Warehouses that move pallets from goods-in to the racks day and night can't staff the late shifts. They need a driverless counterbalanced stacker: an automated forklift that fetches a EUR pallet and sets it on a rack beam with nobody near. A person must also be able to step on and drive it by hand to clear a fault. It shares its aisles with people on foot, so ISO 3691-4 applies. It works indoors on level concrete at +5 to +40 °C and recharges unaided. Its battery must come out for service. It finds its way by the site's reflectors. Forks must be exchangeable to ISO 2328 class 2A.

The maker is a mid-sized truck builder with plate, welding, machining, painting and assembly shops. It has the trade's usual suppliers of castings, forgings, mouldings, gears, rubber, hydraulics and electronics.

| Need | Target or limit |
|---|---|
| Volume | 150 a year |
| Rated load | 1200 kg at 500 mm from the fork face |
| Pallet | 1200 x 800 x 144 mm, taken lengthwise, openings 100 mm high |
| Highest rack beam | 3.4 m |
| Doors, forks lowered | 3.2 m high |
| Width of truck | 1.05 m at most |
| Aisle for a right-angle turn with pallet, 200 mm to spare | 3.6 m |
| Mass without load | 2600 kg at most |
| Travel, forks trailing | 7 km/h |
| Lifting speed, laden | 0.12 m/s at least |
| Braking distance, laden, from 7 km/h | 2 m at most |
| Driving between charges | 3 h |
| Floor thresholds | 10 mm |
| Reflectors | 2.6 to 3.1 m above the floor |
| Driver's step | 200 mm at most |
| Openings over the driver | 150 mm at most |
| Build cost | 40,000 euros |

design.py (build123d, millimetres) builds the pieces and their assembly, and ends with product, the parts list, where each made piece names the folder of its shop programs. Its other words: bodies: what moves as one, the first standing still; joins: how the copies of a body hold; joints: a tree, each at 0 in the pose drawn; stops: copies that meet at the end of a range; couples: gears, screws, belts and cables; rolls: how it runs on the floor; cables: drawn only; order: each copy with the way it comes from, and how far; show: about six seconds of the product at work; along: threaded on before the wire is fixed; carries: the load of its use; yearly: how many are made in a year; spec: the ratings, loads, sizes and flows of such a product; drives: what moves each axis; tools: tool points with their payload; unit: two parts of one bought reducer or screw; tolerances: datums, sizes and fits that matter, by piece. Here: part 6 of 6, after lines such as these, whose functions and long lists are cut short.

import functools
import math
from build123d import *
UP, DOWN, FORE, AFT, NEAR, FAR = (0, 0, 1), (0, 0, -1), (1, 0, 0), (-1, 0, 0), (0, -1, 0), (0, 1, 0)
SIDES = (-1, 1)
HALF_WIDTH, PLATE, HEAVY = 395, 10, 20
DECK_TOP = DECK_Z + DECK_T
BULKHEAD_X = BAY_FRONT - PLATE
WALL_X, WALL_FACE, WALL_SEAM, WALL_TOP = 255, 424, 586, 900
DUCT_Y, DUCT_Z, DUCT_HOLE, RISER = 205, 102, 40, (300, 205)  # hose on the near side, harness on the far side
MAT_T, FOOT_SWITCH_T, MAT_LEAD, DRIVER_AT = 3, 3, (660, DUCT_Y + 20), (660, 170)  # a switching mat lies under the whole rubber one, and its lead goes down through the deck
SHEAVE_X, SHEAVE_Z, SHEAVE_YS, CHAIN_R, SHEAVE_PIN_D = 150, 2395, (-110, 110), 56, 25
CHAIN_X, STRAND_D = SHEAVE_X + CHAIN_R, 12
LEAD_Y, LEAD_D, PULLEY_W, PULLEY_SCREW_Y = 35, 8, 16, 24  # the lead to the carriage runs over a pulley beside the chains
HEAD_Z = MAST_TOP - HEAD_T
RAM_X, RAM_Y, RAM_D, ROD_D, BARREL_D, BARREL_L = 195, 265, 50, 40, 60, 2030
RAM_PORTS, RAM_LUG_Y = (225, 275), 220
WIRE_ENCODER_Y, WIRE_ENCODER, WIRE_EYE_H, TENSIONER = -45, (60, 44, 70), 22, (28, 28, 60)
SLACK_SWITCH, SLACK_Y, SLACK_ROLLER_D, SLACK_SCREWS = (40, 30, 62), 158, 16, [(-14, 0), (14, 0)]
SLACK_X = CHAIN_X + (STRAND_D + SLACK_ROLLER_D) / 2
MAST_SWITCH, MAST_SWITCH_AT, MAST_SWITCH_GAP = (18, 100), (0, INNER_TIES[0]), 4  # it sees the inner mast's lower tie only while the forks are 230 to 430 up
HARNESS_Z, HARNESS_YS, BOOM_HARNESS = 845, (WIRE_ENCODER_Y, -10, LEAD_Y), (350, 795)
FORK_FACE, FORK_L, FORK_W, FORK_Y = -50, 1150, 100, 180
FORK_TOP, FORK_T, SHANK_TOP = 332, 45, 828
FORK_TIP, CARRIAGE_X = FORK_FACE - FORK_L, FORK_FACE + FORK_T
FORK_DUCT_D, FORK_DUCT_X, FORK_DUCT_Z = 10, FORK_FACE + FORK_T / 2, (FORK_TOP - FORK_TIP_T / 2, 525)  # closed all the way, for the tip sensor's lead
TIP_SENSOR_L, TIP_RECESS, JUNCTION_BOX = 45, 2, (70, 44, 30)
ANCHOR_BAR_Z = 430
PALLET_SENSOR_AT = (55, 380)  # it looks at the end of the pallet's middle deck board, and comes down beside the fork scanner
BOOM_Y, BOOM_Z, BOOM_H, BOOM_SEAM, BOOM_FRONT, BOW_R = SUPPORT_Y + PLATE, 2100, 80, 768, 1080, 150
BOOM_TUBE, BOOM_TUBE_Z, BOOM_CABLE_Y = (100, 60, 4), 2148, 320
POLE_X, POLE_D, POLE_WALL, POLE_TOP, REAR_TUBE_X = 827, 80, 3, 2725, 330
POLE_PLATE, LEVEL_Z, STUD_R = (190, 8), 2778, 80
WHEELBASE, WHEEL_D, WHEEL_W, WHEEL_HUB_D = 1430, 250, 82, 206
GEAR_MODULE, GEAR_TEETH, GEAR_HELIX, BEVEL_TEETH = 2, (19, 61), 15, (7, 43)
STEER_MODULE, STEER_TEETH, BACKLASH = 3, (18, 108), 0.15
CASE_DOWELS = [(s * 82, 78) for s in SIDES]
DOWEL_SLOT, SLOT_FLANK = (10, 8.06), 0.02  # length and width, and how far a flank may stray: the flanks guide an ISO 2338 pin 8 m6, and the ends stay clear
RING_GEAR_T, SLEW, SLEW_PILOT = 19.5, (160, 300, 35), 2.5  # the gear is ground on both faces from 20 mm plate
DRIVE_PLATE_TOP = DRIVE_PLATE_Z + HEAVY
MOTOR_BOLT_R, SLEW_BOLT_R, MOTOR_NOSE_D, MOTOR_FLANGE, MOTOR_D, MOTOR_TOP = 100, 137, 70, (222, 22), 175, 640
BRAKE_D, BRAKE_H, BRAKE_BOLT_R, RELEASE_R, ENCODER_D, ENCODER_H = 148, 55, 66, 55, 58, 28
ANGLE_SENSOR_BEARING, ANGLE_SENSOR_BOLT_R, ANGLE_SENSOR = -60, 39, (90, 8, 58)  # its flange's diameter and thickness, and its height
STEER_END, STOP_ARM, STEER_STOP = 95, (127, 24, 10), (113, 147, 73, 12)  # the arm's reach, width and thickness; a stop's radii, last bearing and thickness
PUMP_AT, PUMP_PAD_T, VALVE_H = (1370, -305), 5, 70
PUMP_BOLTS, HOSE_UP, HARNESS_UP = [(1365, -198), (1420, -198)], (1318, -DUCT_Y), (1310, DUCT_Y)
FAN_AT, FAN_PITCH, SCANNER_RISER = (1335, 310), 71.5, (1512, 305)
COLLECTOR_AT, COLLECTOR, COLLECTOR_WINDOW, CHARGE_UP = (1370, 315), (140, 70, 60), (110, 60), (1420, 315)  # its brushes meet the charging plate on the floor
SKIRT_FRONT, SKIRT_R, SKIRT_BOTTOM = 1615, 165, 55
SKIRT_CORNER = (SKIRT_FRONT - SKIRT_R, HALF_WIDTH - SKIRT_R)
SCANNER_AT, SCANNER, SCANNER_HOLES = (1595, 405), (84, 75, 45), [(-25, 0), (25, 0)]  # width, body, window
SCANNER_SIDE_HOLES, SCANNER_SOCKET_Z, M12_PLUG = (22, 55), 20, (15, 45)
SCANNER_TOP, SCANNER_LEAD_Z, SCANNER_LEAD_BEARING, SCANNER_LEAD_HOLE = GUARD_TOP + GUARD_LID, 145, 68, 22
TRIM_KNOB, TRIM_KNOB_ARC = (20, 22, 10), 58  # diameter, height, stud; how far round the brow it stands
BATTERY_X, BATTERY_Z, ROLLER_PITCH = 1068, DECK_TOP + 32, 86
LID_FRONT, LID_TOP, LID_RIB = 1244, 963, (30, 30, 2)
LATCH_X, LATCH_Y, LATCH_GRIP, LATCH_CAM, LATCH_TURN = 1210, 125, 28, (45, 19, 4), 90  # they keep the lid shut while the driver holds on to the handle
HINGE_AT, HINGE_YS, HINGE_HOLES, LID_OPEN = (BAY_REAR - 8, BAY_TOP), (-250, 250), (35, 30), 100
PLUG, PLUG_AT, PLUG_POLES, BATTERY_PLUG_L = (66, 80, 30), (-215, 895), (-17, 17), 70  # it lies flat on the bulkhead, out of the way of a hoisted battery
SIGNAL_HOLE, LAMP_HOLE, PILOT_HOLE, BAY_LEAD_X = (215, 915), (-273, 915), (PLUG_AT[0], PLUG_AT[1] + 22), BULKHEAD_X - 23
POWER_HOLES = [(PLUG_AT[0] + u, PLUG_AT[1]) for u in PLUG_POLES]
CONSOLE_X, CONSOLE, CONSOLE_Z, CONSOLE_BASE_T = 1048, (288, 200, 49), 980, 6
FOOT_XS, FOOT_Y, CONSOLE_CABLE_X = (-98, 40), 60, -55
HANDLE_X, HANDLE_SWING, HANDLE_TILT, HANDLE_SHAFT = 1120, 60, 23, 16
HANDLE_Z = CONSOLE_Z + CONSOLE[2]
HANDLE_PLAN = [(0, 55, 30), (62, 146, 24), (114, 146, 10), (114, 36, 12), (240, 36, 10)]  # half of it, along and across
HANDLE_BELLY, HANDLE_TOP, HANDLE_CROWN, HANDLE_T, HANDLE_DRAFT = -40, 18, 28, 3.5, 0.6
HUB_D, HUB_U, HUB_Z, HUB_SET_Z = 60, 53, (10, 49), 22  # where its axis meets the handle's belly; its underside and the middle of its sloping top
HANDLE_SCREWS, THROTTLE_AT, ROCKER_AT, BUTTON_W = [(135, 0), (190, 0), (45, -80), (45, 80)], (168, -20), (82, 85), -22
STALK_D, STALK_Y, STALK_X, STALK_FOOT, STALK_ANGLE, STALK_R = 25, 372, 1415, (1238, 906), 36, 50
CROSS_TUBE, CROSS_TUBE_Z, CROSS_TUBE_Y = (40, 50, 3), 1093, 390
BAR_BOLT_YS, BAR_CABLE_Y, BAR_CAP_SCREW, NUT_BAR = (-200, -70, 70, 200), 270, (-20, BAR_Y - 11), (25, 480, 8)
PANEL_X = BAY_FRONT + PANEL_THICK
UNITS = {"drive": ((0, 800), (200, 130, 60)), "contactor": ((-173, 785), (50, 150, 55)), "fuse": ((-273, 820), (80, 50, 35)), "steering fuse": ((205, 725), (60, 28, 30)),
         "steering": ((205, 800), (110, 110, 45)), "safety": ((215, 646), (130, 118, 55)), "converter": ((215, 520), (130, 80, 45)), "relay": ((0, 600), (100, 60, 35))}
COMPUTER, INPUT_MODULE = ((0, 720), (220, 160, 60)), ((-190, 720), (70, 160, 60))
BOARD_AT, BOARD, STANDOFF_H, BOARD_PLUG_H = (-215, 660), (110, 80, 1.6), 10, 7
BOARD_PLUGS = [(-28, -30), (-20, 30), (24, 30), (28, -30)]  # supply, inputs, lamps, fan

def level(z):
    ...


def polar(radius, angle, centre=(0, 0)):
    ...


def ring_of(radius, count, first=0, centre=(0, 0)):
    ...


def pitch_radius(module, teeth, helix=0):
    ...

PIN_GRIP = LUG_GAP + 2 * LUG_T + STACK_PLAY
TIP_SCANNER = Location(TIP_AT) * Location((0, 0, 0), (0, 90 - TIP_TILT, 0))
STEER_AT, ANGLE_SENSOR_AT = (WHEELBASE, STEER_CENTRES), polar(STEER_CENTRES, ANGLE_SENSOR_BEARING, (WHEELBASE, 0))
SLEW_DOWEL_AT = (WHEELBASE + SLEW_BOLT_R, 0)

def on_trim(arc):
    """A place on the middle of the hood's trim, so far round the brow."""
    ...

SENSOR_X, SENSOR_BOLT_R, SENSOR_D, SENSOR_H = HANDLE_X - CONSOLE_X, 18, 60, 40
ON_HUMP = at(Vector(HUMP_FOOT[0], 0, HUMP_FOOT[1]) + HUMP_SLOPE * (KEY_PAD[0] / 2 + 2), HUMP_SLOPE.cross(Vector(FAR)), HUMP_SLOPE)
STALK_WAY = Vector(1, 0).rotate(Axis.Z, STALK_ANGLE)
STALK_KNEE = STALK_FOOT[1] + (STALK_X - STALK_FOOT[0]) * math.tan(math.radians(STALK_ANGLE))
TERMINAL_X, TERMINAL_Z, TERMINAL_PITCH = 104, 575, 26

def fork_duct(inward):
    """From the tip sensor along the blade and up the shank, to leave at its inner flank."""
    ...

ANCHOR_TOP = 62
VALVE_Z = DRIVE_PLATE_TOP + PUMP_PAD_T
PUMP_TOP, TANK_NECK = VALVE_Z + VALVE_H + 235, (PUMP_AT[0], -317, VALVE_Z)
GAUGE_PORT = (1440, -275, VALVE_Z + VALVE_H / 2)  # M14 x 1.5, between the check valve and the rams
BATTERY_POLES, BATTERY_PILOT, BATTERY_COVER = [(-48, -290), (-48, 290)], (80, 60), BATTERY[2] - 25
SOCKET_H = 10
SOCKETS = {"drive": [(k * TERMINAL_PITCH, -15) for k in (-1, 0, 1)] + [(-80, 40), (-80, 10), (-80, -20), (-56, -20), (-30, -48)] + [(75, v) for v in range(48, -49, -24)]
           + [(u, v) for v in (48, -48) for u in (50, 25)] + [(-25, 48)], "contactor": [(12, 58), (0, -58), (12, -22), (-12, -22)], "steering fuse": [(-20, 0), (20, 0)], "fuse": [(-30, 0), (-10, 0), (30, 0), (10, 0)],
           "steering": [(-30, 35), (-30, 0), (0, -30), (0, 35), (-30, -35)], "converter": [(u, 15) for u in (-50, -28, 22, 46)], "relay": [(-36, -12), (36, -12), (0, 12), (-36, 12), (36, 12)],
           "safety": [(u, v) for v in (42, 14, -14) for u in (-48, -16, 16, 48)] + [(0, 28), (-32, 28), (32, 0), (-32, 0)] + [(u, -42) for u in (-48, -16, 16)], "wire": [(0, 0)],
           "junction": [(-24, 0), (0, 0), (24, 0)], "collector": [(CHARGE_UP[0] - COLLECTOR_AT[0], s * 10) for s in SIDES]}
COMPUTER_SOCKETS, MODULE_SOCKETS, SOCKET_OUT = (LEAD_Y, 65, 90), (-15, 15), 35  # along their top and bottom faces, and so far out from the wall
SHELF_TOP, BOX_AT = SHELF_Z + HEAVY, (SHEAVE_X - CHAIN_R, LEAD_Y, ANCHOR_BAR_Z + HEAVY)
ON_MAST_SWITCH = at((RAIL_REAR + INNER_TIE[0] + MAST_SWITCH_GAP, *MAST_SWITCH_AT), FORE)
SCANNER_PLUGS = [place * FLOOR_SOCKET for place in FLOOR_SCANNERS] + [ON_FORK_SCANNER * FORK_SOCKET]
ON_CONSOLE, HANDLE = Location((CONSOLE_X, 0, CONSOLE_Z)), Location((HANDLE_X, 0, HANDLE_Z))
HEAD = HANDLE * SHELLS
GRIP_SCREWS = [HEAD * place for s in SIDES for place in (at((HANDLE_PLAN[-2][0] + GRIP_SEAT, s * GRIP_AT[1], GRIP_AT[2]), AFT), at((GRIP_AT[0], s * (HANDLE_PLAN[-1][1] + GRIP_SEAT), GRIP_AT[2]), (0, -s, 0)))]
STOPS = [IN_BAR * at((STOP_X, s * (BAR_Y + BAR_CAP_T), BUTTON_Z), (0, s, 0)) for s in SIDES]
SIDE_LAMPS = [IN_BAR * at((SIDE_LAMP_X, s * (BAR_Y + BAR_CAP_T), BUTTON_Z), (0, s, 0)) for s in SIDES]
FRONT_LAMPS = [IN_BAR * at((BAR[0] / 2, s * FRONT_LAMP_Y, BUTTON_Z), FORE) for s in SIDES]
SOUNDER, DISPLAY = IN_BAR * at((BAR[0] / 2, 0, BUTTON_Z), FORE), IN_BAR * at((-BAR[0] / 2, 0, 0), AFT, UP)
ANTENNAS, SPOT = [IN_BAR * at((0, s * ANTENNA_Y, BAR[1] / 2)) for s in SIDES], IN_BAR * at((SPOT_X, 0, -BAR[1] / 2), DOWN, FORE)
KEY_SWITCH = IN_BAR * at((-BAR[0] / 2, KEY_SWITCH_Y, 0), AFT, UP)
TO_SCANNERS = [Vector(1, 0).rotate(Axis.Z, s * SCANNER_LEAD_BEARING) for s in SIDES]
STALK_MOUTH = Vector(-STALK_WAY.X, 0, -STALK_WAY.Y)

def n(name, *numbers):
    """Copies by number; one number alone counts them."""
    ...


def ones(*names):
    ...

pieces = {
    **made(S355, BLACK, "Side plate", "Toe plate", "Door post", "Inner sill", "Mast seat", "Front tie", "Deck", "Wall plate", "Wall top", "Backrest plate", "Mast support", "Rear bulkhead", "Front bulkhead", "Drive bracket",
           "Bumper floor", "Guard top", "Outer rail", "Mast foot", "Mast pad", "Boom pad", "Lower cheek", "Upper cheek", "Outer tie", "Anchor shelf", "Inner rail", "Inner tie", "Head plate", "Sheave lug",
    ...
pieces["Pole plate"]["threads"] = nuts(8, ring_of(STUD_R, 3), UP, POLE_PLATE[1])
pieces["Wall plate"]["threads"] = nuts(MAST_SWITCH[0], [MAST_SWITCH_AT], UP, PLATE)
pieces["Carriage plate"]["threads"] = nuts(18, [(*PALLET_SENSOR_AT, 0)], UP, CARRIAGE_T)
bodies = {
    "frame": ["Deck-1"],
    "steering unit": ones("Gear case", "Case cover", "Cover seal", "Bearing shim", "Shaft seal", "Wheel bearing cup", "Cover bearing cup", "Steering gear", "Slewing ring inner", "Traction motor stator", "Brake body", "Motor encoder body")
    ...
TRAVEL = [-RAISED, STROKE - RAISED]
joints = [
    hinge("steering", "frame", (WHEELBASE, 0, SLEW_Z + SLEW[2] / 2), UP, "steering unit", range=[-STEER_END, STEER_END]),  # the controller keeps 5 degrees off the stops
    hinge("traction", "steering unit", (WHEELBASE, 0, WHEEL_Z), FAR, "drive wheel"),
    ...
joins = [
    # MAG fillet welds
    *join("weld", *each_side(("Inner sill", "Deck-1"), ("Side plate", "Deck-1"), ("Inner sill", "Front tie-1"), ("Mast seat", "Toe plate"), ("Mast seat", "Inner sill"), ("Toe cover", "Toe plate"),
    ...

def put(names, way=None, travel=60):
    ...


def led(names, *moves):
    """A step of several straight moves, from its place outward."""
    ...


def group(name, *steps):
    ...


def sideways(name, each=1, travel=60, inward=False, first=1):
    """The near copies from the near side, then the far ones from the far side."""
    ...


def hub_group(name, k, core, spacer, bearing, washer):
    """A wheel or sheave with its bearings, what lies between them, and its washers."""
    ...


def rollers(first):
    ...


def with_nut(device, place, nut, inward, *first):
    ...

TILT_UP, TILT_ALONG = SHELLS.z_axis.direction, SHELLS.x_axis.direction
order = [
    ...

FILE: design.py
    group("drive unit", put("Gear case-1"), put("Shaft seal-1", NEAR, 20), put(ones("Wheel bearing cone", "Wheel bearing cup"), FAR, 170), put("Wheel shaft-1", NEAR, 180), put("Crown shim-1", FAR, 150),
          led("Wheel key-1", (0, 0, 6), (0, 150, 0)), led("Wheel key-2", (0, 0, -6), (0, 150, 0)), put("Plug seal-2", FAR, 10), put("Oil plug-2", FAR, 30), put("Breather-1", NEAR, 20),
          put("Crown wheel-1", FAR, 150), put("Crown sleeve-1", FAR, 100), put(ones("Cover bearing cone", "Cover bearing cup"), FAR, 80), put("Shaft washer-1", FAR), put("Shaft bolt-1", FAR),
          put("@bevel shaft", UP, 150), put("Bearing retainer-1", UP), put(n("Retaining screw", 4), UP), put("Helical wheel-1", UP), put("Tab washer-1", UP), put("Pinion nut-1", UP),
          put("@cover", FAR, 80), put(n("Cover screw", 6), FAR), put("@drive wheel", NEAR, 110), put(n("Wheel bolt", 5), NEAR), put(n("Case dowel", 2), UP), put("Steering gear-1", UP), put(n("Case screw", 6), UP),
          put("@slewing ring", UP), put("Drive plate-1", UP), put(n("Steering stop", 2), UP), put(n("Slewing screw", 8), UP),
          put(n("Harness grommet", 3) + n("Riser grommet", 2), UP),
          {**put("@traction motor", UP, 130), "lead": round(2 * math.pi * pitch_radius(GEAR_MODULE, GEAR_TEETH[0], GEAR_HELIX) / math.tan(math.radians(GEAR_HELIX)), 1), "at": [WHEELBASE, 0, 0]},
          put(n("Motor screw", 3), UP, 80), led("Stop arm-1", (0, 0, 20), (0, -120, 0)), put(n("Stop arm screw", 3), UP, 90),
          put(ones("Brake body", "Brake disc"), UP, 90), put(n("Brake screw", 3), UP, 80), put(ones("Motor encoder body", "Motor encoder hub"), UP), put(n("Encoder screw", 2), UP),
          put("@steering motor", UP, 110), put(n("Steering motor screw", 4), UP), put(ones("Steering angle sensor", "Measuring pinion"), UP, 90), put(n("Angle sensor screw", 3), UP)),
    put("@drive unit", UP, 1000), put(n("Drive plate bolt", 4), UP),
    # hydraulics and electrics
    put("Pump pad-1", UP), put(n("Pump spacer", 2), UP), put(ones("Power pack", "Oil tank"), UP, 900), put(n("Pump screw", 2), UP, 100), put("Pressure sensor-1", FORE, 20), put("Fan-1", UP), put(n("Fan screw", 2), UP),
    group("panel", put("Controller panel-1"), put(ones("Drive controller", "Main contactor", "Main fuse", "Steering fuse", "Steering controller", "Safety controller", "Converter", "Key relay"), FORE), put(n("Unit screw", 16), FORE),
          put(n("Board standoff", 4), FORE), put("Signal board-1", FORE), put(n("Board screw", 4), FORE)),
    put("@panel", UP, 520), put(n("Panel screw", 4), FORE, 20), put(n("Power grommet", 2) + ["Bulkhead grommet-3", "Lamp grommet-1", "Pilot grommet-1"], FORE, 20),
    put(ones("Vehicle computer", "Safety input module"), FORE, 200), put(n("Unit screw", 17, 18, 19, 20), FORE, 200), put(ones("Battery socket", "Battery plug"), AFT), put(n("Unit screw", 21, 22), AFT),
    # each floor scanner is plugged in the open, and let down into its guard
    *[group(f"floor scanner {k}", put(f"Scanner lid-{k}"), put([f"Floor scanner body-{k}", f"Floor scanner window-{k}"], DOWN), put(n("Scanner screw", 2 * k - 1, 2 * k), UP), put(f"Scanner plug-{k}", AFT, 20))
      for k in (1, 2)], put("@floor scanner 1", UP, 150), put("@floor scanner 2", UP, 150), put(n("Scanner lid screw", 4), UP),
    group("fork scanner", put("Scanner bracket-1"), put(ones("Fork scanner body", "Fork scanner window"), UP), put(n("Fork scanner screw", 2), DOWN), put("Scanner plug-3", FAR, 20)),
    put("@fork scanner", AFT, 320), put(n("Scanner bracket screw", 2), AFT),
    # the backrest
    *[group(f"wall cap {k}", put(f"Wall cap-{k}"), put(n("Cap insert", 2 * k - 1, 2 * k), DOWN, 120), put(n("Cap standoff", 2 * k - 1, 2 * k), DOWN, 120)) for k in (1, 2)], put("@wall cap 1", UP), put("@wall cap 2", UP), put(n("Cap screw", 4), DOWN, 30),
    put(n("Shell standoff", 2), AFT), put("Backrest shell-1", AFT, 100), put(n("Shell screw", 2), AFT), put("Backrest pad-1", FORE, 100),
    # the mast is built lying, and stood on the chassis
    group("carriage", put("Carriage plate-1"), put(n("Carriage cheek", 2), FORE), put("Anchor bar-1", FORE, 100), *sideways("Roller stub", 2, first=5), *rollers(5),
          *[group(f"anchor {k}", put(f"Chain anchor-{k}"), put(f"Anchor nut-{k}", DOWN)) for k in (3, 4)], put("@anchor 3", UP), put("@anchor 4", UP), put(n("Anchor nut", 7, 8), DOWN, 30), put("Pallet sensor-1", AFT, 70), put("Pallet sensor nut-1", AFT),
          put("Junction box-1", UP), put(n("Unit screw", 27, 28), UP)),
    *[hub_group(f"sheave {k}", k, [put(f"Sheave-{k}")], f"Sheave sleeve-{k}", "Hub bearing", "Support washer") for k in (1, 2)],
    group("inner mast", put("Head plate-1"), put(n("Sheave lug", 4), DOWN), put(n("Inner rail", 2), DOWN), put(n("Inner tie", 2), FORE), *sideways("Roller stub", 2), *rollers(1),
          *[step for k, s in enumerate(SIDES, 1) for step in (put(f"@sheave {k}", DOWN, 130), led(f"Sheave pin-{k}", (0, -s * (PIN_GRIP + 4.5), 0), (0, 0, -150)), led(f"Pin circlip-{k}", (0, s * 8, 0), (0, 0, -150)))],
          put(ones("Pulley bracket", "Lead pulley"), FORE, 150), put(n("Pulley screw", 2), DOWN), put("Wire eye-1", DOWN), put("@carriage", DOWN, 650)),
    group("mast", put("Outer tie-3"), put("Anchor shelf-1", UP), *sideways("Upper cheek"), put(n("Outer rail", 2), AFT), *sideways("Lower cheek"), put(n("Outer tie", 2), FORE), put(n("Mast foot", 2), DOWN),
          *sideways("Mast pad", 2), *sideways("Boom pad", 2), put(["Near ram barrel-1", "Ram rod-1"], UP, 2350), put(["Far ram barrel-1", "Ram rod-2"], UP, 2350), put(n("Ram bolt", 2), FORE),
          *[group(f"anchor {k}", put(f"Chain anchor-{k}"), put(f"Anchor nut-{k}", DOWN)) for k in (1, 2)], put("@anchor 1", UP), put("@anchor 2", UP), put(n("Anchor nut", 5, 6), DOWN, 30),
          put(ones("Height encoder", "Lead tensioner") + n("Slack chain switch", 2), UP), put(n("Unit screw", 23, 24, 25, 26), UP), put(n("Switch screw", 4), DOWN), put("@inner mast", UP, 2350), put(n("Rod bolt", 2), UP),
          *[group(f"guard bracket {k}", put(f"Guard bracket-{k}"), put(n("Clinch nut", 5 + 2 * k, 6 + 2 * k), AFT, 10), put(n("Clinch nut", 13 + 2 * k, 14 + 2 * k), (0, -s, 0), 10),
                  put(f"Bracket strap-{k}", (0, s, 0)), put(n("Strap screw", 2 * k - 1, 2 * k), (0, s, 0))) for k, s in enumerate(SIDES, 1)], put("@guard bracket 1", NEAR), put("@guard bracket 2", FAR),
          *sideways("Bracket bolt", 2), put("Mast guard-1", FORE), put(n("Guard screw", *range(3, 9)), FORE)),
    # it comes down between its supports with the shims' thickness to spare, and is shimmed, set plumb and screwed; only then are the dowels' holes drilled and reamed
    put("@mast", UP, 1150), put(n("Pad shim", 4), AFT, 90), *sideways("Mast screw", 8), *sideways("Mast dowel", 2), put(n("Guard screw", 2), FORE, 200),
    put("Mast switch-1", FORE, 200), put("Mast switch nut-1", FORE, 200), put("Knee panel-1", FORE, 150), put("Wall cover-1", FORE, 200), put(n("Wall screw", 8), FORE), put("Foot switch-1", UP), put("Mat-1", UP),
    put(["Near fork-1", "Fork tip sensor-1"], NEAR, 250), put(["Far fork-1", "Fork tip sensor-2"], FAR, 250), put(n("Fork latch", 2), UP),
    # boom and scanners
    group("navigation scanner", put("Levelling plate-1"), put(ones("Navigation scanner base", "Navigation scanner neck", "Navigation scanner head"), UP), put(n("Navigation screw", 3), DOWN)),
    group("arm", put("Boom arm-1"), put("Arm flange-1", AFT), *sideways("Clinch nut", 2, 10, first=11)),
    group("boom", put("Boom bow-1"), put("Boom tube-1", UP, 100), put("Front roof bar-1", UP, 100), put(n("Boom side", 2), AFT), put("Boom tube-2", UP, 100), put(n("Roof bar", 4), UP), put("Pole-1", UP), put("Pole plate-1", UP), put("@arm", FORE), put(n("Arm bolt", 4), FORE),
          put("Boom grommet-1", AFT), put("Boom grommet-2", FORE, 30), put("Boom grommet-3", UP, 600), put("Bow grommet-1", AFT),
          put(n("Levelling stud", 3), UP), put(n("Levelling nut", 3), UP, 80), put(n("Levelling nut", 4, 5, 6), UP), put("@navigation scanner", UP), put(n("Levelling nut", 7, 8, 9), UP),
          *sideways("Tip cheek"), put(n("Tip screw", 1, 2), NEAR), put(n("Tip screw", 5, 6), FAR), put(ones("Obstacle scanner body", "Obstacle scanner window"), DOWN, 200),
          put(n("Tip screw", 3, 4), NEAR), put(n("Tip screw", 7, 8), FAR)),
    # battery, control bar, hood and lid
    led("Battery stop-2", (0, 0, 20), (0, 60, 0)), put(n("Stop bolt", 3, 4), UP), put("Battery-1", NEAR, 800), led("Battery stop-1", (0, 0, 20), (0, -60, 0)), put(n("Stop bolt", 2), UP),
    *[led(f"Battery door-{k}", (0, 0, 6), (0, s * 80, 0)) for k, s in enumerate(SIDES, 1)], put(n("Door screw", 4), UP),
    group("hood bracket", put("Hood bracket-1"), put(n("Clinch nut", 5, 6), DOWN, 10)), put("@hood bracket", FORE, 80), put(n("Hood bracket screw", 2), FORE, 20),
    put("Bumper plate-1", FORE), put(n("Bumper screw", 4), FORE),
    *[group(f"bar cap {k}", put(f"{name} bar cap-1"), put(f"Bar cap insert-{2 * k - 1}", DOWN, 10), put(f"Bar cap insert-{2 * k}", UP, 10),
            *with_nut([f"Stop button body-{k}", f"Stop button head-{k}"], STOPS[k - 1], k, None, put(f"Stop legend-{k}", (0, s, 0))),
            *with_nut(f"Warning lamp-{k}", SIDE_LAMPS[k - 1], k + 2, None)) for k, (name, s) in enumerate((("Near", -1), ("Far", 1)), 1)],
    group("bar", put("Control bar-1"), led(n("Clinch nut", 19, 20), (0, 0, 10), (0, 420, 0)), put("Nut bar-1", FAR, 600), *[led(f"Bar grommet-{k}", (0, 0, 20), (0, s * 120, 0)) for k, s in enumerate(SIDES, 1)],
          *with_nut("Sounder-1", SOUNDER, 7, (0, 400, 0)), *with_nut("Display-1", DISPLAY, 8, (0, 400, 0)), *with_nut("Key switch-1", KEY_SWITCH, 11, (0, -200, 0)),
          *[step for k, s in enumerate(SIDES, 1) for step in with_nut(f"Radio antenna-{k}", ANTENNAS[k - 1], k + 8, (0, s * 100, 0))],
          *with_nut("Warning lamp-3", FRONT_LAMPS[0], 5, (0, -100, 0)), *with_nut("Warning lamp-4", FRONT_LAMPS[1], 6, (0, 100, 0)),
          put("@bar cap 1", NEAR), put("@bar cap 2", FAR), put(n("Bar cap screw", 1, 3), DOWN), put(n("Bar cap screw", 2, 4), UP)),
    group("stalks", put("Cross tube-1"), put(n("Stalk", 2), DOWN), put(n("Stalk foot", 2), STALK_MOUTH), put(n("Stalk bush", 2), STALK_MOUTH, 20), *sideways("Tube plug"), put("@bar", UP, 200), put(n("Bar screw", 4), DOWN, 70)),
    put("@stalks", UP, 150), put(n("Stalk screw", 4), AFT),
    # the hood goes in under the control bar on a slant; for service it comes out the same way, once the spot lamp is off
    group("hood", put("Hood-1"), put("Hood trim-1", (0.7, 0, 0.7)), put("Trim knob-1", on_trim(TRIM_KNOB_ARC).z_axis.direction, 20)), led("@hood", (180, 0, 105), (60, 0, 35), (300, 0, 0)), put(n("Hood screw", 2), UP),
    led(ones("Blue spot lamp", "Spot lens"), (0, 0, -28), (200, 0, 0)), put(n("Lamp screw", 2), DOWN, 20),
    group("handle", put("Handle-1"), put("Handle hub-1", -TILT_UP), put("Hub plate-1", TILT_UP), put(n("Hub screw", 3), TILT_UP), *[put(f"Thumb throttle-{k}", (0, -s, 0)) for k, s in enumerate(SIDES, 1)], put(n("Grip", 2), -TILT_UP),
          *[led(f"Grip screw-{k}", place.z_axis.direction * 18, TILT_UP * 50) for k, place in enumerate(GRIP_SCREWS, 1)], put("Reversing button-1", TILT_ALONG),
          put("Handle cap-1", TILT_UP), put(n("Handle screw", 4), -TILT_UP), put(n("Lift rocker", 2), TILT_UP)),
    group("console", put("Console base-1"), put("Console grommet-1", UP), put(ones("Handle sensor body", "Handle sensor shaft"), UP), put(n("Sensor screw", 4), DOWN), put("Console-1", UP, 100), put(n("Console screw", 4), DOWN),
          put("Key pad-1", ON_HUMP.z_axis.direction, 20), put("@handle", UP), put("Hub set screw-1", FORE)),
    group("lid", put("Battery lid-1"), put(n("Lid rib", 2), DOWN, 90), put("Lid grommet-1", UP), put(n("Clinch nut", 4), FORE, 20), *[put([f"Hinge fixed leaf-{k}", f"Hinge moving leaf-{k}"], AFT) for k in (1, 2)], put(n("Hinge screw", 5, 6, 7, 8), AFT),
          put(n("Console foot", 4), UP), put("@console", UP), put(n("Foot screw", 4), DOWN), *[put([f"Latch housing-{k}", f"Latch insert-{k}"], UP) for k in (1, 2)], put(n("Latch nut", 2), DOWN),
          put(n("Latch cam", 2), DOWN), put(n("Latch screw", 2), DOWN)),
    led("@lid", (-20, 0, 0), (0, 0, 150)), put(n("Hinge screw", 4), AFT), led("@boom", (0, 0, 1500)), put(n("Pad shim", 5, 6, 7, 8), AFT, 90), *sideways("Boom bolt", 4), *sideways("Boom screw", 4),
    put("Pallet-1", AFT, 1150), put("Cartons-1", UP),
]

# ---------------------------------------------------------------- cables, chains and hoses
def cable(d, finish, *way):
    """way: corners (x, y, z) or (x, y, z, radius), each on the body last named; a bend's radius is a good three diameters if not given."""
    corners, body = [], "frame"
    for item in way:
        if isinstance(item, str):
            body = item
        else:
            corners.append((body, Vector(*tuple(item)[:3]), (*item, 3.1 * d)[3]))
    legs = [(b[1] - a[1]).normalized() for a, b in zip(corners, corners[1:])]
    through = []
    for (body, corner, radius), before, after in zip(corners, legs[:1] + legs, legs + legs[-1:]):
        reach = radius * math.tan(math.radians(before.get_angle(after)) / 2)
        for point, heading in ((corner - before * reach, before), (corner + after * reach, after)):
            if not through or (point - Vector(*through[-1][1])).length > 0.5:
                through.append([body, [round(v, 2) for v in point], [round(v, 4) for v in heading]])
    return {"d": d, "finish": finish, "through": through}


def socket(name, k, x):
    """The end of a lead in a unit's socket, and the corner where it turns at x."""
    (y, z), size = UNITS[name]
    u, v = SOCKETS[name][k]
    return [(PANEL_X + size[2] + SOCKET_H, y + u, z + v), (x, y + u, z + v)]


def header(k, x):
    """The same for a plug on the signal board."""
    y, z = BOARD_AT[0] + BOARD_PLUGS[k][0], BOARD_AT[1] + BOARD_PLUGS[k][1]
    return [(PANEL_X + STANDOFF_H + BOARD[2] + BOARD_PLUG_H, y, z), (x + BOARD_PLUG_H, y, z)]


def link(d, finish, start, end, *between):
    return cable(d, finish, *start, *between, *end[::-1])


def behind(place, depth, reach, u=0):
    """The back of a panel-mounted unit, and a corner behind it."""
    return [(place * Location((u, 0, -z))).position for z in (depth, depth + reach)]


def slack_coil(radius, first, last, z_first, z_last):
    """A loose coil about the steering axis, from one bearing to another; it winds and unwinds as the unit steers, so that its lead isn't twisted."""
    quarters = abs(last - first) // 90
    shares = [(k + 0.5) / quarters for k in range(quarters)]
    corners = [(*polar(radius * math.sqrt(2), first + (last - first) * t, (WHEELBASE, 0)), z_first + (z_last - z_first) * t, radius) for t in shares]
    return [*corners[:-1], "steering unit", corners[-1]]


def over_sheave(y, radius):
    return ["inner mast", *[(SHEAVE_X + s * radius, y, SHEAVE_Z + radius, radius) for s in (1, -1)], "carriage"]


def from_computer(y, z=HARNESS_Z):
    return [(COMPUTER_X, y, COMPUTER[0][1] + COMPUTER[1][1] / 2 + SOCKET_H), (COMPUTER_X, y, z)]


def from_module(k, way, z):
    """From a socket on the input module's top (1) or bottom (-1), to a corner at z."""
    (y, middle), (_, height, _) = INPUT_MODULE
    return [(COMPUTER_X, y + MODULE_SOCKETS[k], level) for level in (middle + way * (height / 2 + SOCKET_H), z)]


def up_mast(y):
    return [(COMPUTER_X, y, HARNESS_Z), (CHAIN_X, y, HARNESS_Z), (CHAIN_X, y, SHELF_TOP)]


def up_boom(y, s):
    """One of the two leads that climb the mast and run into the boom's front tube."""
    across_mast, z = BOOM_HARNESS[0] + 4 * s, BOOM_HARNESS[1]
    return [*from_computer(y, HARNESS_Z + 5 * s), (COMPUTER_X, 285, HARNESS_Z + 5 * s), (COMPUTER_X, across_mast, z), (133, across_mast, z), (133, across_mast, 1850), (500, across_mast, BOOM_TUBE_Z),
            (720, BOOM_CABLE_Y + 4 * s, BOOM_TUBE_Z), (POLE_X + 4 * s, BOOM_CABLE_Y + 4 * s, BOOM_TUBE_Z), (POLE_X + 4 * s, 0, BOOM_TUBE_Z)]


def into_bay(u, v):
    return [(x, SIGNAL_HOLE[0] + u, SIGNAL_HOLE[1] + v) for x in (1345, BAY_LEAD_X)]


def into_lamp_hole(u, x):
    return [(x, LAMP_HOLE[0] + u, LAMP_HOLE[1]) for x in (x, BAY_LEAD_X)]


def up_stalk(s, u=0):
    """From the bulkhead in a loop beside the battery, up a stalk, and through the cross tube into the control bar."""
    y, mouth, top = s * STALK_Y + u, Vector(*STALK_FOOT) - STALK_WAY * 22, LID_TOP - 22
    return [(BAY_LEAD_X, y - s * 60, top + 2 * u), (BAY_LEAD_X + s * u, y, top), (1170, y, top), (1170, y, mouth.Y), (mouth.X, y, mouth.Y),
            (STALK_X, y, STALK_KNEE, STALK_R), (STALK_X, y, CROSS_TUBE_Z + s * u), (STALK_X, s * BAR_CABLE_Y + u, CROSS_TUBE_Z + s * u), (STALK_X, s * BAR_CABLE_Y + u, 1150)]


def down_duct(u, v, x):
    """Beside the harness, through the drive plate and under the platform as far as x."""
    return [(HARNESS_UP[0] + u, DUCT_Y + v, 420), (HARNESS_UP[0] + u, DUCT_Y + v, DUCT_Z - u), (x, DUCT_Y + v, DUCT_Z - u)]


def to_fork(s):
    y = LEAD_Y + s * SOCKETS["junction"][-1][0]
    sensor, *corners, _ = [(x, s * FORK_Y, z) for x, _, z in fork_duct(-s)]
    return [(BOX_AT[0], y, BOX_TOP), (BOX_AT[0], y, FORK_DUCT_Z[1]), (FORK_DUCT_X, y, FORK_DUCT_Z[1]), *[(*p, 30) for p in corners[::-1]], sensor]


def from_plug(place, reach):
    return [(place * level(M12_PLUG[1] + z)).position for z in (0, reach)]


def to_scanner(s):
    """Through the skirt, and in a loop that lets the scanner be lifted out before it is unplugged."""
    k, corner = SIDES.index(s), Vector(SKIRT_CORNER[0], s * SKIRT_CORNER[1], SCANNER_LEAD_Z)
    end, turn = from_plug(SCANNER_PLUGS[k], 80)
    return [*[(SCANNER_RISER[0], s * SCANNER_RISER[1], z) for z in (425, 300)], *[corner + TO_SCANNERS[k] * (SKIRT_R + out) for out in (-40, 45)], (turn.X, turn.Y + s * 12, SCANNER_LEAD_Z), turn, end]


def in_handle(k, *way):
    """A lead from the hollow shaft of the handle's sensor to one of the switches."""
    x, y = ring_of(2.2, 5)[k]
    return cable(2, LEAD, "handle", *[(HANDLE_X + x, y, HANDLE_Z + z) for z in (43, 62)], (HEAD * Location((HUB_U - x, -y, OVER_RIBS))).position, *[(HEAD * Location(p)).position for p in way])


POWER, RETURN, LEAD, SAFE, HOSE = "red rubber", "black rubber", "grey rubber", "yellow rubber", "black rubber"
COMPUTER_X, POLE_Z, BOX_TOP = WALL_X + PLATE + SOCKET_OUT, BATTERY_Z + BATTERY_COVER + 15, BOX_AT[2] + JUNCTION_BOX[2] + SOCKET_H
PLUG_YS, PLUG_END, OVER_RIBS = [y for y, _ in POWER_HOLES], (BULKHEAD_X - PLUG[2] / 2 - 1, PLUG_AT[0] + PLUG[1] / 2 + BATTERY_PLUG_L), 6
CHARGE_YS, COLLECTOR_TOP = [CHARGE_UP[1] + v for _, v in SOCKETS["collector"]], SKIRT_BOTTOM + COLLECTOR[2] + SOCKET_H
POLES = [(BATTERY_X + u, y) for u, y in BATTERY_POLES + [BATTERY_PILOT]]
BRAKE_COIL_R, ENCODER_COIL_R, SECOND_OUTPUT_X, ENCODER_TOP = 58, 50, WHEELBASE - 12, MOTOR_TOP + BRAKE_H + ENCODER_H
BRAKE_COIL_Z, ENCODER_COIL_Z, SECOND_COIL_Z = (722, 712), (756, 748), (732, 740)  # where each slack coil starts and ends
LAMP_CHAIN = [(SIDE_LAMPS[0], 30), (FRONT_LAMPS[0], 30), (SOUNDER, 30), (FRONT_LAMPS[1], 30), (SIDE_LAMPS[1], 30), (SPOT, 25)]

# Rails
#   power, 24 V, 330 A with all drives at their rating, 630 A for seconds: battery, 450 A connector, 400 A fuse, two 400 A contactors in series, drive controller (70 mm2)
#   steering, 24 V, 50 A: from the drive controller's studs, behind the contactors, through its own fuse to the steering controller (10 mm2)
#   key, 24 V, 15 A: control fuse beside the main fuse, key relay, then the converter, the key inputs of both controllers, and the pre-charge resistor (1.1 A at most); with the key off, all of these are dead
#   control, 24 V, 8 A: isolated converter, then safety controller and signal board; the computer is fed through the main harness
#   charging, 24 V, 100 A: collector, 125 A fuse beside the main fuse, battery; back through the drive controller's negative stud (25 mm2)
# Loads and inputs
#   traction motor, 140 A, 320 A peak: drive controller, three leads of 50 mm2; its brake (1.7 A): drive controller; its encoder: drive controller and safety controller, a lead each
#   pump motor, 170 A, 270 A peak: drive controller, two leads of 50 mm2; lowering valve (1 A): drive controller
#   steering motor, 21 A, 42 A peak, with its encoder: steering controller, one hybrid lead
#   steering angle sensor, pressure sensor, the three safety scanners, switching mat, both stop buttons in series, display, handle sensor, input module and each contactor's coil: safety controller, a lead each
#   height encoder, mast switch, and both slack chain switches in series: safety input module, a lead each
#   key switch: one lead to the key relay, which hands its two mode contacts on to the safety controller; the battery's protection: the connector's pilot contacts, then the drive controller
#   the handle's switches, and the key pad for the driver's PIN: through the handle sensor, on its CAN lead
#   navigation and obstacle scanners: vehicle computer, a lead each; antennas: display
#   pallet and fork tip sensors: junction box on the carriage, then one lead over the pulley to the vehicle computer
#   warning lamps, spot lamp, sounder and fan: switches on the signal board, which the safety controller sets
# Start: the key relay charges both controllers' capacitors through its resistor, and keeps them charged during stops; the contactors close only on 90 % of the battery's voltage.
# Stop circuit: a stop button or a safety scanner opens both channels of the safety controller. Each channel drops its own contactor and the drives' enable,
# so that the brake closes by its springs and the lowering valve shuts. A slack chain shuts the lowering valve; over 130 bar the pump stops.
# With the key at automatic, a foot anywhere on the mat stops the truck; at manual, it drives only while the mat is trodden.
# Speeds, which the safety controller watches: 7 km/h with the drive end ahead and 0.8 m/s with the forks ahead, only while height encoder and mast switch both find the forks at travel height,
# where the fork scanner sees under the pallet; 0.25 m/s at every other height. If the two disagree, or the wire has reeled in, the truck stops.
# The obstacle scanner is an aid outside the stop circuit. As it is set, it looks 1.9 m ahead at 1.2 m over the floor, of which braking from 7 km/h takes 1.5; at the other end of its slots it would guard that height only up to 0.65 m/s.
# Oil: 4.8 l of the tank's 7 go through pump and check valve to the far ram, and on to the near one, whose spare port is plugged; they come back through the lowering valve.
cables = [
    # the height encoder's wire, and two leaf chains BL534 of 49 kN, each drawn as two round strands
    *[cable(STRAND_D, "blackened steel", (CHAIN_X, y, SHELF_TOP + ANCHOR_TOP), *over_sheave(y, CHAIN_R), (SHEAVE_X - CHAIN_R, y, ANCHOR_BAR_Z + HEAVY + ANCHOR_TOP))
      for y in (middle + s * 6.5 for middle in SHEAVE_YS for s in SIDES)],
    cable(1.5, "stainless steel", (CHAIN_X, WIRE_ENCODER_Y, SHELF_TOP + WIRE_ENCODER[2] + SOCKET_H), "inner mast", (CHAIN_X, WIRE_ENCODER_Y, HEAD_Z - WIRE_EYE_H)),
    # hydraulic hoses, G3/8
    cable(16, HOSE, (*HOSE_UP, VALVE_Z), (*HOSE_UP, DUCT_Z), (RAM_X, -DUCT_Y, DUCT_Z), (RAM_X, -DUCT_Y, RAM_PORTS[0]), (RAM_X, RAM_Y - BARREL_D / 2 - 8, RAM_PORTS[0])),
    cable(16, HOSE, *[(RAM_X, s * (RAM_Y - BARREL_D / 2 - 8), RAM_PORTS[1]) for s in SIDES]),
    # power; the battery's two leads leave with it
    cable(13, POWER, (*POLES[0], POLE_Z), (*POLES[0], PLUG_AT[1] - 14), (1120, -55, PLUG_AT[1] - 14), (PLUG_END[0], -55, PLUG_AT[1] - 14), (*PLUG_END, PLUG_AT[1] - 14)),
    cable(13, RETURN, (*POLES[1], POLE_Z), (*POLES[1], PLUG_AT[1] + 12), (PLUG_END[0], -10, PLUG_AT[1] + 12), (*PLUG_END, PLUG_AT[1] + 12)),
    cable(5, LEAD, (*POLES[2], POLE_Z), (*POLES[2], PLUG_AT[1] - 1), (PLUG_END[0], -20, PLUG_AT[1] - 1), (*PLUG_END, PLUG_AT[1] - 1)),
    link(5, LEAD, [(x, *PILOT_HOLE) for x in (BULKHEAD_X, 1285)], socket("drive", 17, 1352), (1352, -60, 900)),
    link(13, POWER, [(x, PLUG_YS[0], PLUG_AT[1]) for x in (BULKHEAD_X, 1353)], socket("fuse", 0, 1353)), link(13, POWER, socket("fuse", 2, 1372), socket("contactor", 0, 1372)),
    link(13, POWER, socket("contactor", 1, 1394), socket("drive", 3, 1394)), link(13, RETURN, [(x, PLUG_YS[1], PLUG_AT[1]) for x in (BULKHEAD_X, 1420)], socket("drive", 4, 1420)),
    *[link(11, finish, socket("drive", k, x), [(PUMP_AT[0], PUMP_AT[1] + s * 20, z) for z in (PUMP_TOP + 14, 780)]) for finish, k, x, s in ((POWER, 5, 1372, 1), (RETURN, 6, 1445, -1))],
    *[cable(11, RETURN, *socket("drive", k + 1, 1395), "steering unit", (WHEELBASE + TERMINAL_X, k * TERMINAL_PITCH, 770, 80), (WHEELBASE + TERMINAL_X, k * TERMINAL_PITCH, TERMINAL_Z)) for k in (-1, 0, 1)],
    link(6, POWER, socket("drive", 14, 1402), socket("steering fuse", 0, 1402)), link(6, POWER, socket("steering fuse", 1, 1340), socket("steering", 3, 1340)),
    link(6, RETURN, socket("drive", 8, 1368), socket("steering", 0, 1368)), cable(9, RETURN, *socket("steering", 2, WHEELBASE), (*STEER_AT, DRIVE_PLATE_TOP + 305)),
    # charging
    link(9, POWER, [(CHARGE_UP[0], CHARGE_YS[1], z) for z in (COLLECTOR_TOP, 430)], socket("fuse", 3, 1345), (1340, 355, 430), (1266, 345, 430), (1266, -342, 430), (1266, -342, 720), (1345, -330, 750)),
    link(9, RETURN, [(CHARGE_UP[0], CHARGE_YS[0], z) for z in (COLLECTOR_TOP, 848)], socket("drive", 13, CHARGE_UP[0])),
    # key and control supply; the lead to the drive controller has three cores: key input, pre-charge, and the relay's return
    link(4, POWER, socket("fuse", 1, 1326), socket("relay", 0, 1326), (1326, -283, 740), (1290, -225, 703), (1290, -135, 703), (1290, -135, 620), (1326, -90, 588)),
    link(4, POWER, socket("relay", 1, 1326), socket("converter", 0, 1336), (1326, 100, 570)),
    link(5, POWER, socket("relay", 2, 1326), socket("drive", 16, 1351), (1326, 0, 700), (1351, 15, 725)),
    link(4, POWER, socket("drive", 15, 1356), socket("steering", 4, 1340), (1356, 100, 735)),
    cable(6, SAFE, *socket("relay", 3, 1330), (1330, -90, 660), (1290, -110, 720), (1275, -110, 880), (1322, LAMP_HOLE[0] + 30, 925), *into_lamp_hole(4, 1322), *up_stalk(-1, 4), *behind(KEY_SWITCH, 45, 24)[::-1]),
    link(4, SAFE, socket("relay", 4, 1326), socket("safety", 16, 1344), (1326, 90, 612), (1340, 125, 618)),
    link(4, RETURN, socket("drive", 12, 1350), socket("converter", 1, 1346), (1346, 130, 600)),
    link(5, LEAD, socket("converter", 2, 1348), socket("safety", 12, 1348), (1348, 215, 600)),
    link(5, LEAD, socket("converter", 3, 1338), header(0, 1305), (1338, 261, 468), (1305, 150, 468), (1305, -120, 520)),
    # drives and their sensors
    link(5, SAFE, socket("safety", 0, 1362), socket("drive", 9, 1362)), link(5, SAFE, socket("safety", 1, 1355), socket("steering", 1, 1355)),
    link(4, SAFE, socket("safety", 4, 1344), socket("contactor", 2, 1346), (1344, 120, 712), (1346, -150, 712)),
    link(4, SAFE, socket("safety", 13, 1360), socket("contactor", 3, 1346), (1360, 120, 700), (1346, -200, 700)),
    cable(5, LEAD, *socket("drive", 10, 1364), (1364, 40, BRAKE_COIL_Z[0]), *slack_coil(BRAKE_COIL_R, 180, 630, *BRAKE_COIL_Z),
          (WHEELBASE + BRAKE_COIL_R, -BRAKE_COIL_R, BRAKE_COIL_Z[1], 40), *[(WHEELBASE + BRAKE_COIL_R, 0, z) for z in (BRAKE_COIL_Z[1], MOTOR_TOP + BRAKE_H)]),
    cable(5, LEAD, *socket("drive", 11, 1374), (1382, ENCODER_COIL_R, ENCODER_COIL_Z[0]), *slack_coil(ENCODER_COIL_R, 90, -270, *ENCODER_COIL_Z),
          *[(WHEELBASE + ENCODER_COIL_R, y, ENCODER_COIL_Z[1], ENCODER_COIL_R / 2) for y in (ENCODER_COIL_R, 0)], *[(WHEELBASE, 0, z) for z in (ENCODER_COIL_Z[1], ENCODER_TOP)]),
    cable(5, SAFE, *socket("safety", 15, 1375), (1375, 110, SECOND_COIL_Z[0]), *slack_coil(ENCODER_COIL_R, 180, 540, *SECOND_COIL_Z),
          *[(x, -40, SECOND_COIL_Z[1], 18) for x in (WHEELBASE - ENCODER_COIL_R, SECOND_OUTPUT_X)], *[(SECOND_OUTPUT_X, 0, z) for z in (SECOND_COIL_Z[1], ENCODER_TOP)]),
    cable(4, LEAD, *socket("drive", 7, 1356), (1356, -135, 740), (1510, -175, 600), (1510, -225, VALVE_Z + VALVE_H / 2), (1490, -225, VALVE_Z + VALVE_H / 2)),
    cable(5, SAFE, *socket("safety", 8, 1360), (1360, 130, 560), (1330, 100, 480), (1330, -135, 480), (*ANGLE_SENSOR_AT, 480), (*ANGLE_SENSOR_AT, DRIVE_PLATE_TOP + ANGLE_SENSOR[2] + SOCKET_H)),
    cable(4, SAFE, *socket("safety", 14, 1381), (1381, 130, 550), (1322, 100, 470), (1322, -150, 470), (1460, -190, 470), (1508, GAUGE_PORT[1], 470), (1508, *GAUGE_PORT[1:]), (GAUGE_PORT[0] + 50, *GAUGE_PORT[1:])),
    cable(6, SAFE, *socket("safety", 11, 1356), (1356, 275, 570), *to_scanner(1)),
    cable(6, SAFE, *socket("safety", 10, 1362), (1362, 250, 550), (1500, 262, 425), (1570, 150, 425), (1575, -175, 425), *to_scanner(-1)),
    # under the platform
    cable(12, LEAD, *socket("safety", 9, 1370), (1370, 199, 490), (*HARNESS_UP, 425), (*HARNESS_UP, DUCT_Z), (*RISER, DUCT_Z), (*RISER, COMPUTER[0][1] + 30),
          (COMPUTER_X, COMPUTER[1][0] / 2 + SOCKET_H, COMPUTER[0][1] + 30)),
    cable(5, SAFE, *socket("safety", 7, 1394), (1394, 245, 480), *down_duct(-8, 9, 1200), (*MAT_LEAD, DUCT_Z + 8), (*MAT_LEAD, DECK_TOP)),
    cable(6, SAFE, *socket("safety", 17, 1350), (1350, 185, 500), *down_duct(0, -11, 212), (212, 135, 60), *from_plug(SCANNER_PLUGS[2], 40)[::-1]),
    cable(6, SAFE, *socket("safety", 18, 1357), (1357, 228, 480), *down_duct(11, 0, RISER[0] - 11), (RISER[0] - 11, RISER[1], 560), *from_module(1, -1, 560)[::-1]),
    # mast, forks and boom
    cable(5, SAFE, *from_module(0, -1, MAST_SWITCH_AT[1]), *[(ON_MAST_SWITCH * level(MAST_SWITCH[1] + z)).position for z in (30, 0)]),
    cable(5, SAFE, *from_module(1, 1, HARNESS_Z), *up_mast(WIRE_ENCODER_Y)),
    cable(4, SAFE, *from_module(0, 1, HARNESS_Z + 9), (COMPUTER_X, HARNESS_YS[1], HARNESS_Z + 9),
          *[(SLACK_X - 3, y, z) for y, z in ((HARNESS_YS[1], HARNESS_Z + 9), (HARNESS_YS[1], 2040), (-SLACK_Y, 2040), (-SLACK_Y, SHELF_TOP))]),
    cable(4, SAFE, *[(SLACK_X + 3, y, z) for y, z in ((-SLACK_Y, SHELF_TOP), (-SLACK_Y, 2050), (SLACK_Y, 2050), (SLACK_Y, SHELF_TOP))]),
    cable(LEAD_D, LEAD, from_computer(LEAD_Y)[0], *up_mast(LEAD_Y), *over_sheave(LEAD_Y, CHAIN_R), (*BOX_AT[:2], BOX_TOP)),
    cable(5, LEAD, "carriage", BOX_AT, (*BOX_AT[:2], ANCHOR_BAR_Z - 10), *[(CARRIAGE_X + x, *PALLET_SENSOR_AT) for x in (80, 55)]),
    *[cable(5, LEAD, "carriage", *to_fork(s)) for s in SIDES],
    cable(7, LEAD, *up_boom(COMPUTER_SOCKETS[2], -1), (POLE_X - 4, 0, LEVEL_Z + POLE_PLATE[1])),
    cable(7, LEAD, *up_boom(COMPUTER_SOCKETS[1], 1), (BOOM_FRONT - 50, 0, BOOM_TUBE_Z - 4), *[(TIP_SCANNER * Location((-u, 0, 20))).position for u in (200, SCANNER[0] / 2)]),
    # signal board, control bar and handle
    link(5, LEAD, socket("safety", 5, 1352), header(1, 1298), (1352, 135, 665), (1298, 110, 680)),
    cable(3, LEAD, *header(3, 1290), (1280, -125, 590), (1280, -120, 458), (1280, 290, 458), (1280, 290, DRIVE_PLATE_TOP + 13), (FAN_AT[0] - 40, 290, DRIVE_PLATE_TOP + 13)),
    cable(7, LEAD, *header(2, 1305), (1305, -124, 700), (1285, -124, 868), (1300, LAMP_HOLE[0] - 3.5, 868), *into_lamp_hole(-3.5, 1300), *up_stalk(-1, -3.5), *behind(*LAMP_CHAIN[0], 24, -5)[::-1]),
    *[link(4, LEAD, behind(*a, 36, 5), behind(*b, 20, -5)) for a, b in zip(LAMP_CHAIN, LAMP_CHAIN[1:])],
    cable(6, SAFE, *socket("safety", 3, 1352), *into_bay(9, -6), *up_stalk(1, -3.5), *behind(STOPS[1], 44, 24, -5)[::-1]),
    cable(6, SAFE, *[behind(place, 44, 0, 5 * s)[0] for place, s in zip(STOPS, SIDES)]),
    cable(6, LEAD, *socket("safety", 2, 1380), *into_bay(9, 6), *up_stalk(1, 3.5), *behind(DISPLAY, 25, 30, -5)[::-1]),
    *[link(4, LEAD, behind(DISPLAY, 25, 45 + 5 * s, 5 + 2.5 * s), behind(place, 20, 25)) for place, s in zip(ANTENNAS, SIDES)],
    cable(6, SAFE, *socket("safety", 6, 1390), *into_bay(-9, -6), (BAY_LEAD_X, 240, 895), (BAY_LEAD_X, 358, 895), (910, 358, 895), (910, 130, 880),
          "lid", (910, 0, 905), (CONSOLE_X + CONSOLE_CABLE_X, 0, 905), (CONSOLE_X + CONSOLE_CABLE_X, 0, 1008),
          (HANDLE_X - SENSOR_D / 2, 0, 1008)),
    cable(3, LEAD, "lid", *behind(ON_CONSOLE * ON_HUMP, 0, 20), (CONSOLE_X + CONSOLE_CABLE_X - 20, 0, 1018), (HANDLE_X - SENSOR_D / 2, 0, 1018)),
    *[in_handle(k, (70, s * 60, OVER_RIBS), (76, s * 68, -15), (ROCKER_AT[0], s * ROCKER_AT[1], -15), (ROCKER_AT[0], s * ROCKER_AT[1], HANDLE_TOP - 14)) for k, s in zip((1, 4), SIDES)],
    *[in_handle(k, (100, s * 14, OVER_RIBS), (135, s * 14, THROTTLE_AT[1]), (THROTTLE_AT[0], s * 14, THROTTLE_AT[1]), (THROTTLE_AT[0], s * (HANDLE_PLAN[-1][1] - 12), THROTTLE_AT[1])) for k, s in zip((2, 3), SIDES)],
    in_handle(0, (100, 10, OVER_RIBS), (135, 12, -12), (195, 12, -12), (215, 0, BUTTON_W), (HANDLE_PLAN[-1][0] - 12, 0, BUTTON_W)),
]

product = {
    "name": "Driverless counterbalanced stacker, 1200 kg", "yearly": 150, "pieces": pieces, "bodies": bodies, "joins": joins, "joints": joints,
    "stops": [{"joint": "lift", "at": end, "between": ["Ram rod-1", "Near ram barrel-1"]} for end in TRAVEL]
    + [{"joint": "steering", "at": -s * STEER_END, "between": ["Stop arm-1", f"Steering stop-{k}"]} for k, s in enumerate(SIDES, 1)]
    + [{"joint": "lid", "at": 0, "between": ones("Battery lid", "Door post")}, {"joint": "lid", "at": LID_OPEN, "between": ones("Hinge moving leaf", "Hinge fixed leaf")}]
    + [{"joint": "handle", "at": s * HANDLE_SWING, "between": ones("Handle sensor shaft", "Handle sensor body")} for s in SIDES]
    + [{"joint": f"latch {k}", "at": end, "between": [f"Latch insert-{k}", f"Latch housing-{k}"]} for k in (1, 2) for end in (0, LATCH_TURN)],
    "couples": [
        {"follows": "bevel shaft", "drive": "traction", "ratio": BEVEL_TEETH[1] / BEVEL_TEETH[0], "between": ones("Bevel pinion", "Crown wheel"), "unit": True},
        {"follows": "rotor", "drive": "bevel shaft", "ratio": -GEAR_TEETH[1] / GEAR_TEETH[0], "between": ones("Motor pinion", "Helical wheel")},
        {"follows": "steering pinion", "drive": "steering", "ratio": -STEER_TEETH[1] / STEER_TEETH[0], "between": ones("Steering pinion", "Steering gear")},
        {"follows": "measuring pinion", "drive": "steering", "ratio": -STEER_TEETH[1] / STEER_TEETH[0], "between": ones("Measuring pinion", "Steering gear")},
        {"follows": "carriage", "drive": "lift", "ratio": 1, "cable": True}],
    # traction: 8.3 N m x 19.7 x 0.95, and 2.6 times that at 320 A; steering: 43 N m x 6 x 0.95, and twice that at 42 A; lift: two 40 mm rams at 130 bar, 140 at the relief valve, and 11 l/min
    # brake: 28 N m x 19.7 at the drive wheel give 4.4 kN, 13 % of the laden truck's weight as ISO 6292 asks, and 1.5 m from 7 km/h; forks ahead, the tyre's grip leaves 2.6 kN, and 0.4 m from 0.8 m/s
    "drives": [{"joint": "traction", "by": ones("Traction motor stator", "Traction motor rotor"), "rated": 155, "peak": 400, "speed": 890, "brake": True},
               {"joint": "steering", "by": ones("Steering motor case", "Steering motor shaft"), "rated": 245, "peak": 490, "speed": 75, "brake": False},
               {"joint": "lift", "by": ["Near ram barrel-1", "Ram rod-1"], "rated": 32700, "peak": 35200, "speed": 73, "brake": True}],
    "tools": [{"on": "Near fork-1", "at": [FORK_FACE - 500, 0, FORK_TOP], "payload_kg": 1200}],
    "rolls": {"along": [1, 0, 0], "wheels": [["traction", "Drive tyre-1"], ["load wheel 1", "Load tyre-1"], ["load wheel 2", "Load tyre-2"]]},
    "carries": [{"on": ones("Near fork", "Far fork"), "newtons": 11800}],
    "cables": cables, "order": order,
    "tolerances": {name: {"features": [{"at": [x, y + s * DOWEL_SLOT[1] / 2, thickness / 3], "place": SLOT_FLANK} for s in SIDES]}
                   for name, (x, y), thickness in (("Steering gear", CASE_DOWELS[1], RING_GEAR_T), ("Drive plate", SLEW_DOWEL_AT, HEAVY))},
    "show": [{"move": {"roll": -700}, "seconds": 1.5}, {"move": {"lift": 1200}, "seconds": 2}, {"move": {"lift": -100}, "seconds": 1.8}, {"move": {"lift": 0, "roll": 0}, "seconds": 1.2},
             {"move": {"steering": 80, "handle": 53}, "seconds": 1}, {"move": {"steering": 0, "handle": 0}, "seconds": 0.8}],
    "spec": {"grams": 2300000, "volts": 24, "loads": [{"on": "Handle-1", "newtons": 400, "way": list(AFT)}, {"on": "Deck-1", "newtons": 1200, "way": list(DOWN), "at": [*DRIVER_AT, DECK_TOP]}]},
}
